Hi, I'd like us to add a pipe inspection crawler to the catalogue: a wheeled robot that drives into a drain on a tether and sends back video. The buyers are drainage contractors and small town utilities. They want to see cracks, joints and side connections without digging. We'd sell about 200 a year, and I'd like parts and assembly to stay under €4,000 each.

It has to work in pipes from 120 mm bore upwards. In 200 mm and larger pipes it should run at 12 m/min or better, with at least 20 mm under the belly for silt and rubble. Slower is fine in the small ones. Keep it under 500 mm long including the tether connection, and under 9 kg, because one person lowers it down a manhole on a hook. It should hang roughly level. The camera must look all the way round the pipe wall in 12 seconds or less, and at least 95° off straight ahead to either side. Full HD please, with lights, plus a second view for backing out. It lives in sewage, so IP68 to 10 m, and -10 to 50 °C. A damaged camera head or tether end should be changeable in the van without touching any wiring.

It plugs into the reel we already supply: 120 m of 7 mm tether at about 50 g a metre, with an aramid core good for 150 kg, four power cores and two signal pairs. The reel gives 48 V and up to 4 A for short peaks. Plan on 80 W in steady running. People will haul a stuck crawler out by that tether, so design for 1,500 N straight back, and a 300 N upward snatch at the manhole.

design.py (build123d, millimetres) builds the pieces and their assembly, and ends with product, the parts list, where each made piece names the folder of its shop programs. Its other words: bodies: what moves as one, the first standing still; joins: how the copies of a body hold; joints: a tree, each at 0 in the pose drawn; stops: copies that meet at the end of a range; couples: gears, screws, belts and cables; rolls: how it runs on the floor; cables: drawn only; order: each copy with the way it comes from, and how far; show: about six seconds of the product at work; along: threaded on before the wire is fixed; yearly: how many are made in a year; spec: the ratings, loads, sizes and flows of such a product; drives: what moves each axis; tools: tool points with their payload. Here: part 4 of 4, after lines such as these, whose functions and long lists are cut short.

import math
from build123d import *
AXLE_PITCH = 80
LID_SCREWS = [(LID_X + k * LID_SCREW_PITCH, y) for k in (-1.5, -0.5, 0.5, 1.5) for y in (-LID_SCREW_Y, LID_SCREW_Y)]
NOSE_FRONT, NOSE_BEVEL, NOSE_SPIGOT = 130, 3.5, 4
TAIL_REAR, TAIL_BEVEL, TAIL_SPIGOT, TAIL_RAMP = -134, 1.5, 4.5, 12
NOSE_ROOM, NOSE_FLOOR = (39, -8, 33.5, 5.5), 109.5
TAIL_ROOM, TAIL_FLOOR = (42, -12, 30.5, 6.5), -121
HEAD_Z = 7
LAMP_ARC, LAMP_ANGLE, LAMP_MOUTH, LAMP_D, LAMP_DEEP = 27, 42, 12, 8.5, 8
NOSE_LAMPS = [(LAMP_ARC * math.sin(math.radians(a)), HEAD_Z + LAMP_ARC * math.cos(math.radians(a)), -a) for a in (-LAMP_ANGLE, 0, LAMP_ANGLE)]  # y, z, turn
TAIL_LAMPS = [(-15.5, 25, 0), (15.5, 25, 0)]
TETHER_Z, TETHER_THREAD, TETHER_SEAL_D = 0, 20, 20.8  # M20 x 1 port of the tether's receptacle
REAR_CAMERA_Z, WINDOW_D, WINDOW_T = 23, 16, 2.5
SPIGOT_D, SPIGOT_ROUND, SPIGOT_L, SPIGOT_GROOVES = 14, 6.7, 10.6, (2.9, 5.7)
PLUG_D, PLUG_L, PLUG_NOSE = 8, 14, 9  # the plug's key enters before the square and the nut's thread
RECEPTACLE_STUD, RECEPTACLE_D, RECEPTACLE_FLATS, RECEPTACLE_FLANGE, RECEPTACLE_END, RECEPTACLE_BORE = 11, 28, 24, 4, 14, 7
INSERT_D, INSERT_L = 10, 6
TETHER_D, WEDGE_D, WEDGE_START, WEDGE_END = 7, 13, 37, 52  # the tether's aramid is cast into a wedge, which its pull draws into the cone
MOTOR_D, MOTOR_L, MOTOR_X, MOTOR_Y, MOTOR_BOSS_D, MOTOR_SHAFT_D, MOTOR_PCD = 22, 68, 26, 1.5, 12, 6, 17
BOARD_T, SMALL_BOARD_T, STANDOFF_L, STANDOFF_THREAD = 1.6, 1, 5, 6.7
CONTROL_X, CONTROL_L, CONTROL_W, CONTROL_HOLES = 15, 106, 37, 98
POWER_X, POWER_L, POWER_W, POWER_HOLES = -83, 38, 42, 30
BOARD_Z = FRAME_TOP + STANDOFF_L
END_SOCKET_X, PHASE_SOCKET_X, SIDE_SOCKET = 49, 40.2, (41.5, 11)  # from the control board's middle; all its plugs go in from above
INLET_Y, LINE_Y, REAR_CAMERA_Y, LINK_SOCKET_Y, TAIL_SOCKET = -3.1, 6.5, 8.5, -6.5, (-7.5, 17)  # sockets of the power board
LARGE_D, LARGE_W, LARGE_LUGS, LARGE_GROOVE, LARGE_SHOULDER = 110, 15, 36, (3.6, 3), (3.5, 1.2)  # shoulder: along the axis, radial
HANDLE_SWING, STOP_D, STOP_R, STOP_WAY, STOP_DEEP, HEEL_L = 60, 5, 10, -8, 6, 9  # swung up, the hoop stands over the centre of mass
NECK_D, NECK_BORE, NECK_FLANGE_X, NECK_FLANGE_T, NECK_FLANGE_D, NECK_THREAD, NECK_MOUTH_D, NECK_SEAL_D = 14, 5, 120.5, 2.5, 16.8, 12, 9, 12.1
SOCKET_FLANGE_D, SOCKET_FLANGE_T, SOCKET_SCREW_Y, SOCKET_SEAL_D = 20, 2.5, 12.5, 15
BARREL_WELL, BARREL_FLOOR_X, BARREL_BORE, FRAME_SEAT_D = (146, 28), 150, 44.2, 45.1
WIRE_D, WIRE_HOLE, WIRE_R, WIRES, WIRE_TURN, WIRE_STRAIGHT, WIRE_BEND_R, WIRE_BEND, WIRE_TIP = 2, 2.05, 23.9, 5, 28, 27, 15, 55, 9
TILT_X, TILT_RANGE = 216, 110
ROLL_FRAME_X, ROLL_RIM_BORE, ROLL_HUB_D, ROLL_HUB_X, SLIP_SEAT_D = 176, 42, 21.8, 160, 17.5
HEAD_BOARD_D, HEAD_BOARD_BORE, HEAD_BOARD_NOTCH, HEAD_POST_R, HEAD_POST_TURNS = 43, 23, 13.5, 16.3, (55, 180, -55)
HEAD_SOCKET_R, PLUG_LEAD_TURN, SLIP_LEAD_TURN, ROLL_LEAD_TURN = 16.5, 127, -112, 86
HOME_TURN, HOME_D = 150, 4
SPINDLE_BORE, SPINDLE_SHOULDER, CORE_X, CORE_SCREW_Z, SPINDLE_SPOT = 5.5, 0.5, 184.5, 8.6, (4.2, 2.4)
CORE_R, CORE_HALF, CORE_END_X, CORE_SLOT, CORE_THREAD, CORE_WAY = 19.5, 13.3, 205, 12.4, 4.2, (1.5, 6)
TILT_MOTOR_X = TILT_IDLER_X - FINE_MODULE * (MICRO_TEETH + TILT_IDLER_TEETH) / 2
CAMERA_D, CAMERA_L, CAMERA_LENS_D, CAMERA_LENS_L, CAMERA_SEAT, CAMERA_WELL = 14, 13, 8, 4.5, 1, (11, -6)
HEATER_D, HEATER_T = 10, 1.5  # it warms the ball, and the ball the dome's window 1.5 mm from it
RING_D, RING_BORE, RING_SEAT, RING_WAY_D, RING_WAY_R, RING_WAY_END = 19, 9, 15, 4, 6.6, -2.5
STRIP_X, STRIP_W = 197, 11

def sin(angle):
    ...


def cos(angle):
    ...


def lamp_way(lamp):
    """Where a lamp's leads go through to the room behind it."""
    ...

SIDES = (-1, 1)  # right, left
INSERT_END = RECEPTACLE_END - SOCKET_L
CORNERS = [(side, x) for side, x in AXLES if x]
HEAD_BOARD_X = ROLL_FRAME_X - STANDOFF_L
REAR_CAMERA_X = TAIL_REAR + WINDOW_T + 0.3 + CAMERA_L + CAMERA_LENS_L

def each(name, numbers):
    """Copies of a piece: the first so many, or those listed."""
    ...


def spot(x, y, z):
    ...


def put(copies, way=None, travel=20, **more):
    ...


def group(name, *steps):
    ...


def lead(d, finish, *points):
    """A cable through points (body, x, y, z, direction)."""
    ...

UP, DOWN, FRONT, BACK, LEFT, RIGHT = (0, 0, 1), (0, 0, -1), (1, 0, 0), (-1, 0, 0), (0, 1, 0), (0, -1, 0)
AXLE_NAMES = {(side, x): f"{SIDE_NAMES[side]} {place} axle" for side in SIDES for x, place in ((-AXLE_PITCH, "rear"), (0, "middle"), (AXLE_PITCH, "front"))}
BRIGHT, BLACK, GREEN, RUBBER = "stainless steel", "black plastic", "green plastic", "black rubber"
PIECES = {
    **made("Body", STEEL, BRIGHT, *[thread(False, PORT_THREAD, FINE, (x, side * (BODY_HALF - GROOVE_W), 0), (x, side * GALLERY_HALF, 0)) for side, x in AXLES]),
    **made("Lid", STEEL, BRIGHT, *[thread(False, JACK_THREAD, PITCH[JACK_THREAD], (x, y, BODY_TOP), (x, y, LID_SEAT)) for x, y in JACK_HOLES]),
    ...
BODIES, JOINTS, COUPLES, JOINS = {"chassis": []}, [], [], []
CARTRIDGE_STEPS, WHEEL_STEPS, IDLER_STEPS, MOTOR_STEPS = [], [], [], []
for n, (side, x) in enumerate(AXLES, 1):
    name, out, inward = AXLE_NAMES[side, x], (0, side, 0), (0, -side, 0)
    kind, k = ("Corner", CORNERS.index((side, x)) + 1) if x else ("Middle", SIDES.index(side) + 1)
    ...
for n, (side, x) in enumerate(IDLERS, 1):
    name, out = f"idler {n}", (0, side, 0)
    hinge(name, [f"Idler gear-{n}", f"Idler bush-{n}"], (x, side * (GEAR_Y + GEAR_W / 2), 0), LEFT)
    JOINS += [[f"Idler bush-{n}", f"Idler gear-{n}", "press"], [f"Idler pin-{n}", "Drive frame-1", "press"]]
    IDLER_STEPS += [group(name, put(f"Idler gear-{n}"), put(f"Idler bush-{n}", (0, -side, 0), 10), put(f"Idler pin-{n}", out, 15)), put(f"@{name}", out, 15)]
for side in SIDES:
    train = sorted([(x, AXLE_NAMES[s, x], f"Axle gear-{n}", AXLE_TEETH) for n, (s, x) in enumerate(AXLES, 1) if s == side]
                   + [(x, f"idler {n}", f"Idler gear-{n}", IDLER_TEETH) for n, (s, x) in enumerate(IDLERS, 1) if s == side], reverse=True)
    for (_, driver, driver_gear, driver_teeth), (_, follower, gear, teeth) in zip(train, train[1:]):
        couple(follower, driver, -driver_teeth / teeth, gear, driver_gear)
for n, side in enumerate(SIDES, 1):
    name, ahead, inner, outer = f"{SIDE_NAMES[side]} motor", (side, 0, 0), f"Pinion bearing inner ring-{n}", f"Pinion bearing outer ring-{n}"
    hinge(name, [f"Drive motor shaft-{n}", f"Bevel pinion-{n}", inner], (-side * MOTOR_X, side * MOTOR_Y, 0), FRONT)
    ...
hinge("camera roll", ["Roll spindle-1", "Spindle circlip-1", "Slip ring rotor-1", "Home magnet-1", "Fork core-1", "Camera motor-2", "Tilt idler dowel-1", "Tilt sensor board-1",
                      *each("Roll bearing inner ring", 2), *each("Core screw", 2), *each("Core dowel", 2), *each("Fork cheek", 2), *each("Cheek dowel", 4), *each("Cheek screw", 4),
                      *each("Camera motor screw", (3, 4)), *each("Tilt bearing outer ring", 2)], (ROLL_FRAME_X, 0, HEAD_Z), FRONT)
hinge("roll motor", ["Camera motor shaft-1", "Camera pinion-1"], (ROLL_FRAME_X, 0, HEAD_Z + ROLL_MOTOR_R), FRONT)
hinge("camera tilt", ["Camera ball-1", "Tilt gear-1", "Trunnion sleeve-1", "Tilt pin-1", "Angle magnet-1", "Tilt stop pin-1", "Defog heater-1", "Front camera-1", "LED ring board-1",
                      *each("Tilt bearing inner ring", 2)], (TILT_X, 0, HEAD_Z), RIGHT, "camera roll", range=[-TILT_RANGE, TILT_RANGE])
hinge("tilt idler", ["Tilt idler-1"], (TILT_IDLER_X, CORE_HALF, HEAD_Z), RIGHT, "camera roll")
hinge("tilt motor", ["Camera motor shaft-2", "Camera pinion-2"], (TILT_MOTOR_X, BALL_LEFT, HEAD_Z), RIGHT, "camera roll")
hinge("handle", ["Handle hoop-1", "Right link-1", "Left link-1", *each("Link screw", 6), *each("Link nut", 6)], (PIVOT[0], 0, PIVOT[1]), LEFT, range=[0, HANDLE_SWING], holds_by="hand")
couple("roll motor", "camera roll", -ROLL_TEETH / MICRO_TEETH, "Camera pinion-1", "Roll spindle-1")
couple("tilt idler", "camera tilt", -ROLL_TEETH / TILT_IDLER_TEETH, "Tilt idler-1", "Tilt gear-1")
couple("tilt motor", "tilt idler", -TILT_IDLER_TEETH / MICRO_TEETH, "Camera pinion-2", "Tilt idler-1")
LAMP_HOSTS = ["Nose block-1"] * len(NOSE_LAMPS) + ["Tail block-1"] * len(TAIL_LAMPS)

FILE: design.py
JOINS += [[copy, host, how] for how, host, copies in (
    ("press", "Body-1", each("Frame dowel", 2) + each("Handle stop pin", 2)),
    ("glue", "Lid-1", ["Body desiccant-1"]),
    ("glue", "Tail block-1", ["Rear window-1", "Rear camera-1"]),
    ("glue", "Power tray-1", ["Thermal pad-1"]),
    ("glue", "Drive frame-1", each("Motor pad", 2)),
    ("glue", "Tether receptacle-1", ["Tether socket-1"]),
    ("glue", "Tether termination-1", ["Tether plug-1"]),
    ("glue", "Tether cone-1", ["Tether-1"]),
    ("glue", "Camera neck-1", ["Camera plug-1"]),
    ("snap", "Camera barrel-1", ["Barrel band-1"]),
    ("glue", "Camera barrel-1", ["Head desiccant-1", "Barrel dowel-1"]),
    ("glue", "Dome collar-1", ["Cage ring-1"]),
    ("weld", "Cage ring-1", each("Cage wire", WIRES)),
    ("glue", "Roll frame-1", [*each("Roll bearing outer ring", 2), "Home sensor-1"]),
    ("press", "Roll frame-1", ["Slip ring stator-1"]),
    ("solder", "Camera motor-1", ["Roll encoder-1"]),
    ("glue", "Camera motor shaft-1", ["Camera pinion-1"]),
    ("glue", "Camera motor shaft-2", ["Camera pinion-2"]),
    ("press", "Fork core-1", each("Cheek dowel", 4) + each("Core dowel", 2)),
    ("glue", "Fork core-1", ["Home magnet-1"]),
    ("glue", "Fork cheek-1", ["Tilt bearing outer ring-1", "Tilt sensor board-1"]),
    ("glue", "Fork cheek-2", ["Tilt bearing outer ring-2"]),
    ("press", "Fork cheek-2", ["Tilt idler dowel-1"]),
    ("glue", "Tilt gear-1", ["Trunnion sleeve-1"]),
    ("press", "Camera ball-1", ["Tilt gear-1", "Tilt pin-1", "Tilt stop pin-1"]),
    ("glue", "Camera ball-1", ["Angle magnet-1", "Defog heater-1", "Front camera-1", "LED ring board-1"]),
) for copy in copies] + [[f"{piece}-{n}", host, "glue"] for n, host in enumerate(LAMP_HOSTS, 1) for piece in ("Lamp board", "Lamp lens")]

# The control board goes in last, between the leads that stand up at its two ends, and all its plugs are pushed in from above. The power board comes out with the tail.
# The roll unit is plugged in outside the barrel, on the slack of the neck's lead. The hull is filled to 0.4 bar.
ORDER = [
    put("Body-1"), put("Handle stop pin-1", RIGHT, 10), put("Handle stop pin-2", LEFT, 10),
    group("drive frame", put("Drive frame-1"), put(each("Motor pad", 2), UP, 5), *IDLER_STEPS),
    put("@drive frame", BACK, 200), put(each("Frame dowel", 2), UP, 70), put(each("Frame screw", 2), UP, 70),
    *MOTOR_STEPS, put(each("Bulkhead screw", 4), UP, 40), *CARTRIDGE_STEPS,
    group("nose", put("Nose block-1"), put(each("Lamp board", 3), FRONT, 10), put(each("Lamp seal", 3), FRONT, 10), put(each("Lamp lens", 3), FRONT, 10),
          put("Socket seal-1", BACK, 15), put("Camera socket-1", BACK, 25), put(each("Socket screw", 2), BACK, 25), put("Nose seal-1", BACK, 5)),
    put("@nose", FRONT), put(each("Nose screw", 8), FRONT, 35),
    group("receptacle", put("Tether receptacle-1"), put("Tether socket-1", BACK), put("Receptacle seal-1", FRONT, 15)),
    group("tail", put("Tail block-1"), put(each("Lamp board", (4, 5)), BACK, 10), put(each("Lamp seal", (4, 5)), BACK, 10), put(each("Lamp lens", (4, 5)), BACK, 10),
          put("Rear camera-1", FRONT, 30), put("Rear window-1", BACK, 5), put("@receptacle", BACK), put(["Fill valve-1", "Relief valve-1"], BACK, 10), put("Tail seal-1", FRONT, 5),
          put("Power tray-1", FRONT, 25), put(each("Tray screw", 2), FRONT, 60), put("Thermal pad-1", UP, 5), put("Power board-1", UP), put(each("Board screw", 4), UP, 10)),
    put("@tail", BACK, 50), put(each("Tail screw", 8), BACK, 35),
    put(each("Board standoff", 4), UP, 35), put("Control board-1", UP, 25), put(each("Board screw", range(5, 9)), UP, 25),

    group("lid", put("Lid-1"), put("Body desiccant-1", DOWN, 10), put("Lid seal-1", DOWN, 5)), put("@lid", UP), put(each("Lid screw", len(LID_SCREWS)), UP, 15),
    group("camera ball", put("Camera ball-1"), put("Angle magnet-1", RIGHT, 5), put("Tilt pin-1", RIGHT, 10), put("Tilt stop pin-1", RIGHT, 5), put("Tilt gear-1", LEFT, 10), put("Trunnion sleeve-1", LEFT, 10),
          put("Defog heater-1", FRONT, 30), put("Front camera-1", FRONT), put("LED ring board-1", FRONT, 10)),
    group("right cheek", put("Fork cheek-1"), put(["Tilt bearing outer ring-1", "Tilt bearing inner ring-1"], RIGHT, 5), put("Tilt sensor board-1", RIGHT, 5)),
    group("left cheek", put("Fork cheek-2"), put(["Tilt bearing outer ring-2", "Tilt bearing inner ring-2"], LEFT, 5), put("Tilt idler dowel-1", RIGHT, 10), put("Tilt idler-1", RIGHT, 5)),
    group("tilt motor", put(["Camera motor-2", "Camera motor shaft-2"])),
    group("fork", put("Fork core-1"), put(["Home magnet-1", *each("Core dowel", 2)], BACK, 5), put(each("Cheek dowel", (1, 2)), RIGHT, 5), put(each("Cheek dowel", (3, 4)), LEFT, 5),
          put("@tilt motor", RIGHT, 30), put(each("Camera motor screw", (3, 4)), LEFT, 10), put("Camera pinion-2", LEFT, 10),
          put("@right cheek", RIGHT, 10), put(each("Cheek screw", (1, 2)), RIGHT, 10), put("@camera ball", LEFT, 40), put("@left cheek", LEFT, 10), put(each("Cheek screw", (3, 4)), LEFT, 10),
          put("Roll spindle-1", BACK, 10), put(each("Core screw", 2), BACK, 25)),
    group("roll motor", put(["Camera motor-1", "Camera motor shaft-1"]), put("Roll encoder-1", BACK, 5)),
    group("roll unit", put("Roll frame-1"),
          put(["Roll bearing outer ring-1", "Roll bearing inner ring-1"], FRONT), put("Bearing spacer-1", FRONT), put(["Roll bearing outer ring-2", "Roll bearing inner ring-2"], FRONT),
          put("@roll motor", BACK, 25), put(each("Camera motor screw", 2), FRONT, 10), put("Camera pinion-1", FRONT, 10), put("Home sensor-1", FRONT, 10),
          put("@fork", FRONT, 25), put("Spindle circlip-1", BACK, 10), put(["Slip ring stator-1", "Slip ring rotor-1"], BACK, 15),
          put(each("Head standoff", 3), BACK, 10), put("Head board-1", BACK, 25), put(each("Head board screw", 3), BACK, 10)),
    group("neck", put("Camera neck-1"), put("Camera plug-1", BACK, 15), put(each("Neck seal", 2), BACK, 10), put("Coupling nut-1", FRONT, 25), put("Barrel seal-1", FRONT, 10)),
    group("dome", put("Dome-1"), put("Dome seal-1", BACK, 10)),
    group("cage", put("Cage ring-1"), put(each("Cage wire", WIRES), FRONT, 10)),
    group("collar", put("Dome collar-1"), put("@cage", FRONT, 10)),
    group("camera head", put("Camera barrel-1"), put("Barrel band-1", BACK, 45), put(["Head desiccant-1", "Barrel dowel-1"], FRONT, 45), put("@neck", BACK, 10),
          put("@roll unit", FRONT, 45), put("@dome", FRONT, 55), put("@collar", FRONT, 65)),
    put("@camera head", FRONT, 25), put("Guard-1", UP, 60), put(each("Guard screw", 2), FRONT, 10),
    group("handle", put("Handle hoop-1"), put("Right link-1", RIGHT, 5), put("Left link-1", LEFT, 5), put(each("Link screw", 3), RIGHT, 12), put(each("Link screw", (4, 5, 6)), LEFT, 12),
          put(each("Link nut", 3), LEFT, 6), put(each("Link nut", (4, 5, 6)), RIGHT, 6), put("Handle bush-1", LEFT, 6), put("Handle bush-2", RIGHT, 6)),
    put("@handle", UP, 30), put("Handle screw-1", RIGHT, 12), put("Handle screw-2", LEFT, 12),
    *WHEEL_STEPS,
    group("tether's end", put("Tether cone-1"), put("Tether-1", FRONT, 35)),
    group("termination", put("Tether termination-1"), put("Tether plug-1", FRONT, 15), put(each("Termination seal", 2), FRONT, 12), put("Tether nut-1", BACK, 30), put("@tether's end", BACK, 10)),
    put("@termination", BACK),
]


def in_head(x, radius, turn, forward, outward=0, around=0, body="chassis"):
    """A cable's point in the camera head; turn runs from the top toward the right."""
    way = forward, -outward * sin(turn) - around * cos(turn), outward * cos(turn) - around * sin(turn)
    return body, x, -radius * sin(turn), HEAD_Z + radius * cos(turn), way


def in_hull(*points):
    return [("chassis", *point) for point in points]


def in_fork(*points, body="camera roll"):
    return [(body, x, y, HEAD_Z + z, way) for x, y, z, way in points]


def to_control_board(way, y, socket_x, plug_top, bend, off=0):
    """A lead's points up through the gap at the control board's front (1) or rear (-1) end, and over into the top of its plug."""
    gap, socket, inward = CONTROL_X + way * (END_SOCKET_X + 2 * LEAD_BEND + off), CONTROL_X + way * socket_x, (-way, 0, 0)
    crest = sorted({round(gap - way * bend, 2), round(socket + way * bend, 2)}, reverse=way > 0)
    return [(gap, y, plug_top - 3, UP), (gap, y, plug_top, UP), *[(x, y, plug_top + bend, inward) for x in crest], (socket, y, plug_top, DOWN)]


def motor_leads(way):
    """Phases, and Hall sensors with thermistor, from the far end of the front (1) or rear (-1) motor back over it."""
    end, gap, outward, inward = way * (MOTOR_X + MOTOR_L), CONTROL_X + way * (END_SOCKET_X + 2 * LEAD_BEND), (way, 0, 0), (-way, 0, 0)
    over = lambda y0, y: [(end, y0, 4, outward), (end + way * 4.5, y0, 8.5, UP), (end, y0, 13, inward), (gap + way * 6, y, 13, inward), (gap + way * 1.3, y, 17.7, UP)]
    hall_y = -way * SIDE_SOCKET[1]
    return [lead(FLAT, "red plastic", *in_hull(*over(-2.5, -2.5), *to_control_board(way, -2.5, PHASE_SOCKET_X, XH_TOP, 4.4, 1.3))),
            lead(THIN_FLAT, RUBBER, *in_hull(*over(-way * 9, hall_y), *to_control_board(way, hall_y, SIDE_SOCKET[0], SH_TOP, LEAD_BEND)))]


# Rails
#   48 V, 4 A: from the reel over two cores of the tether each way, 2.8 ohm in all, to the power board's 5 A fuse; 1.7 A at rated load and 3.3 A at the drives' peak.
#     The stop button on the reel cuts it, and with it every drive.
#   24 V, 5 A: power board's first converter, over three contacts each way, for the control board; 2.8 A at rated load and 4.8 A at the peak.
#   5 V, 2 A: power board's second converter, for the rear camera, the video switch, the line driver and the tail lamps.
#   5 V, 2 A: control board's converter, for the nose lamps, the motors' Hall sensors and the whole camera head.
#   3.3 V, 0.3 A: regulator on the control board, for its controller, line transceiver, attitude sensor and 30 bar pressure sensor.
# Loads and sensors
#   Drive motors, 1.2 A rated and 2.2 A peak each: control board's two three-phase drivers, over 3 A plugs. Shorted windings brake them.
#   Their Hall sensors and thermistors: controller, over a lead of their own; it takes the current back when a motor passes 90 C.
#   Nose lamps, 3 x 0.2 A: control board's lamp switch, over the nose lamp leads. Tail lamps, 2 x 0.1 A, and rear camera: power board, over their own leads.
#   Roll motor and tilt motor, 0.15 A rated and 0.4 A peak each: head board's two bridges, over the roll motor lead and through the slip ring.
#   Roll encoder: head board, over the roll motor lead. Home sensor: head board, over its own leads; its angle to the neck's square is taught once and kept there.
#   Front camera, LED ring, 0.14 A, and defog heater, 0.2 A: head board, through the slip ring and the hollow trunnion. Tilt sensor board: head board, through the slip ring.
#   Video: power board's line driver, balanced over a pair of its own in the tether. RS-485 has the other pair.
BOARD_TOP, FLAT, THIN_FLAT, LEAD_BEND = BOARD_Z + BOARD_T, 1.3, 0.9, 3.9  # the hull's leads are flat cables of these thicknesses
SOCKET_Z, SIGNAL_Z, UNDER_Z = BOARD_TOP + 2.7, BOARD_TOP + 1.6, BOARD_Z - 1.6  # middles of the power board's sockets
XH_TOP, PH_TOP, GH_TOP, SH_TOP = (BOARD_TOP + high for high in (9.8, 8.6, 7.3, 6.3))  # tops of the control board's plugs
POWER_REAR, POWER_FRONT, TAIL_SOCKET_X = POWER_X - POWER_L / 2, POWER_X + POWER_L / 2, POWER_X + TAIL_SOCKET[0]
INSERT_X, HEAD_SOCKET_X, CORE_WAY_X = TAIL_REAR + INSERT_L - INSERT_END, HEAD_BOARD_X - SMALL_BOARD_T - 4.3, CORE_X + CORE_WAY[0] / 2
ROTOR_END_X, LOOP_X, LOOP_TURN = ROLL_HUB_X + 8, BARREL_WELL[0] + 2.3, PLUG_LEAD_TURN - 305
CABLES = [
    # Tether to its plug; tether socket to power board, power and signals
    lead(4, RUBBER, *in_hull((TAIL_REAR - WEDGE_START, 0, TETHER_Z, FRONT), (TAIL_REAR - RECEPTACLE_END + SPIGOT_L - PLUG_L, 0, TETHER_Z, FRONT))),
    lead(2.6, "red plastic", *in_hull((INSERT_X, -1.2, TETHER_Z, FRONT), (-119.5, -1.2, TETHER_Z, FRONT), (-110.5, -2, 9, UP), (-110.5, INLET_Y, 17.8, UP), (POWER_REAR, INLET_Y, SOCKET_Z, FRONT))),
    lead(1.6, RUBBER, *in_hull((INSERT_X, 1.4, TETHER_Z, FRONT), (-117, 1.4, TETHER_Z, FRONT), (-108, 4, 9, UP), (-108, 5.5, UNDER_Z - 6, UP), (POWER_REAR, LINE_Y, UNDER_Z, FRONT))),
    # Power board to control board, power and signals
    lead(FLAT, "red plastic", *in_hull((POWER_FRONT, 2.5, SOCKET_Z, FRONT), (-56, 2.5, 24.2, FRONT), (-45.5, 2.5, 24.2, FRONT), *to_control_board(-1, 2.5, END_SOCKET_X, PH_TOP, LEAD_BEND))),
    lead(THIN_FLAT, RUBBER, *in_hull((POWER_FRONT, LINK_SOCKET_Y, UNDER_Z, FRONT), (-46.5, -SIDE_SOCKET[1], UNDER_Z, FRONT), *to_control_board(-1, -SIDE_SOCKET[1], SIDE_SOCKET[0], SH_TOP, LEAD_BEND))),
    *motor_leads(1), *motor_leads(-1),
    # Rear camera and tail lamps
    lead(1.2, RUBBER, *in_hull((REAR_CAMERA_X, 3.5, REAR_CAMERA_Z + 1, FRONT), (POWER_REAR, REAR_CAMERA_Y, SIGNAL_Z, FRONT))),
    *[lead(1.2, "red plastic", *in_hull((TAIL_REAR + LAMP_DEEP, *lamp_way(lamp), FRONT), (TAIL_FLOOR + 1, *lamp_way(lamp), FRONT), (-103, lamp[0], 27.5, (1, 0, 0.4)),
                                        (TAIL_SOCKET_X - 4, s * TAIL_SOCKET[1], 31.8, FRONT), (TAIL_SOCKET_X, s * TAIL_SOCKET[1], 27.8, DOWN))) for s, lamp in zip(SIDES, TAIL_LAMPS)],
    # Nose lamps and camera socket
    *[lead(THIN_FLAT, "red plastic", *in_hull((NOSE_FRONT - LAMP_DEEP, *lamp_way(lamp), BACK), (NOSE_FLOOR - 1, *lamp_way(lamp), BACK), (run, y, 22.5, BACK), (76, y, 22.5, BACK),
                                              *to_control_board(1, y, SIDE_SOCKET[0], SH_TOP, LEAD_BEND)))
      for lamp, y, run in zip(NOSE_LAMPS, (SIDE_SOCKET[1] + 2 * k for k in (-1, 0, 1)), (82, 90, 90))],
    lead(FLAT, RUBBER, *in_hull((NOSE_FLOOR - SOCKET_FLANGE_T, 2.5, HEAD_Z, BACK), (90, 2.5, 17, BACK), (77, 2.5, 17, BACK), *to_control_board(1, 2.5, END_SOCKET_X, GH_TOP, LEAD_BEND))),
    # Camera plug, with a turn of slack in the barrel's well; slip ring, roll motor and home sensor to the head board
    lead(2, RUBBER, in_head(NECK_FLANGE_X - SPIGOT_L + PLUG_L, 0, LOOP_TURN, 1), in_head(141.5, 0, LOOP_TURN, 1), in_head(LOOP_X - 0.3, 6.3, LOOP_TURN + 8, 0.15, 1, 0.3),
         *[in_head(LOOP_X, 12.3, LOOP_TURN + turn, 0, 0, 1) for turn in (65, 120, 175)], in_head(LOOP_X + 1, 12.3, LOOP_TURN + 230, 0.3, 0, 1),
         in_head(156, 15, PLUG_LEAD_TURN - 18, 1, 0.3, 0.8), in_head(HEAD_SOCKET_X, HEAD_SOCKET_R, PLUG_LEAD_TURN, 1)),
    lead(1.6, RUBBER, in_head(154, 6.25, SLIP_LEAD_TURN, 0, 1), in_head(HEAD_SOCKET_X, HEAD_SOCKET_R, SLIP_LEAD_TURN, 1)),
    lead(1.2, "red plastic", in_head(154.5, 18, 19.5, 0, 0, 1), in_head(156, 18.5, 55, 0.3, 0, 1), in_head(HEAD_SOCKET_X, HEAD_SOCKET_R, ROLL_LEAD_TURN, 1)),
    *[lead(0.6, colour, in_head(ROLL_FRAME_X, HEAD_POST_R, HOME_TURN + 4 * k, -1), in_head(HEAD_BOARD_X, HEAD_POST_R, HOME_TURN + 5 * k, -1)) for k, colour in enumerate(("red plastic", "white plastic", BLACK), -1)],
    # Slip ring's rotor to the camera, the tilt motor and the tilt sensor board; from the camera on to LED ring and heater
    lead(1, RUBBER, *in_fork((ROTOR_END_X, 0.8, 0, FRONT), (CORE_WAY_X - 3.2, 0.8, 0, FRONT), (CORE_WAY_X, 4, 0, LEFT), (CORE_WAY_X, 14, 0, LEFT), (CORE_WAY_X + 4, 18, 0, FRONT),
                             (TILT_X - 3.1, 19.2, 0, FRONT), (TILT_X, 16.1, 0, RIGHT)), *in_fork((TILT_X, 6, 0, RIGHT), (TILT_X + CAMERA_SEAT, 2, 0, (0.5, -1, 0)), body="camera tilt")),
    lead(0.8, "red plastic", *in_fork((ROTOR_END_X, -0.8, 1, FRONT), (CORE_WAY_X - 3, -0.8, 1, FRONT), (CORE_WAY_X, -3.8, 1.5, RIGHT), (CORE_WAY_X, -11.8, 2.5, RIGHT), (TILT_MOTOR_X - 0.9, -14.8, 4, FRONT))),
    lead(0.8, RUBBER, *in_fork((ROTOR_END_X, -0.8, -1, FRONT), (CORE_WAY_X - 3, -0.8, -1, FRONT), (CORE_WAY_X, -3.8, -1, RIGHT), (CORE_WAY_X, -13.7, -1, RIGHT), (CORE_WAY_X + 4, -17.7, -1, FRONT), (STRIP_X + 1.5, -17.7, -1, FRONT))),
    lead(0.8, "red plastic", *in_fork((TILT_X + CAMERA_SEAT, 0, -2, (-1, 0, -0.5)), (TILT_X - 1.6, 0, -5.2, DOWN), (TILT_X + 1.2, 0, -7.8, FRONT), (TILT_X + RING_SEAT, 0, -7.8, FRONT), body="camera tilt")),
    *[lead(0.6, colour, *in_fork((TILT_X + CAMERA_SEAT, s, 3.5, BACK), (TILT_X + CAMERA_WELL[1] + HEATER_T, s, 3.5, BACK), body="camera tilt")) for s, colour in zip(SIDES, ("red plastic", BLACK))],
]

product = {
    "name": "Six-wheeled pipe inspection crawler",
    "yearly": 200,
    "pieces": PIECES,
    "bodies": BODIES,
    "joins": JOINS,
    "joints": JOINTS,
    "couples": COUPLES,
    "stops": [{"joint": "handle", "at": 0, "between": ["Handle hoop-1", "Body-1"]}, {"joint": "handle", "at": HANDLE_SWING, "between": ["Right link-1", "Handle stop pin-1"]}],
    # Bevels and three idlers pass 3/4 of the torque, so a motor's 1.5 N m gives 2.2 N m at a corner axle.
    "drives": [{"joint": AXLE_NAMES[side, AXLE_PITCH], "by": [f"Drive motor-{n}", f"Drive motor shaft-{n}"], "rated": 2, "peak": 4, "speed": 258} for n, side in enumerate(SIDES, 1)]
    + [{"joint": joint, "by": [f"Camera motor-{n}", f"Camera motor shaft-{n}"], "rated": 0.12, "peak": 0.25, "speed": 40} for n, joint in enumerate(("camera roll", "camera tilt"), 1)],
    "tools": [{"on": "Front camera-1", "at": spot(TILT_X + CAMERA_SEAT + CAMERA_L + CAMERA_LENS_L, 0, HEAD_Z), "payload_kg": 0}],
    "rolls": {"along": list(FRONT), "wheels": [[AXLE_NAMES[a], f"Large tyre-{n}"] for n, a in enumerate(CORNERS, 1)]},
    "cables": CABLES,
    "order": ORDER,
    "show": [{"light": True, "seconds": 0.5}, {"move": {"roll": 250}, "seconds": 2}, {"move": {"camera tilt": 80}, "seconds": 1}, {"move": {"camera roll": 360}, "seconds": 2.5, "steady": True},
             {"move": {"camera tilt": -40}, "seconds": 1}, {"move": {"camera tilt": 0, "roll": 0}, "seconds": 1.5}],
    "spec": {"size": [440, 142, LARGE_D], "grams": 8000, "volts": 48, "watts": 80, "ip": 68, "depth_m": 10, "use": "vehicle, outdoor, wet", "celsius": [-10, 50], "hot": {"Defog heater-1": 45},
             "loads": [{"on": "Tether cone-1", "newtons": 1500, "way": list(BACK)}, {"on": "Tether cone-1", "newtons": 300, "way": list(UP)}]},  # the tether's 150 kg, and a snatch at a manhole
}
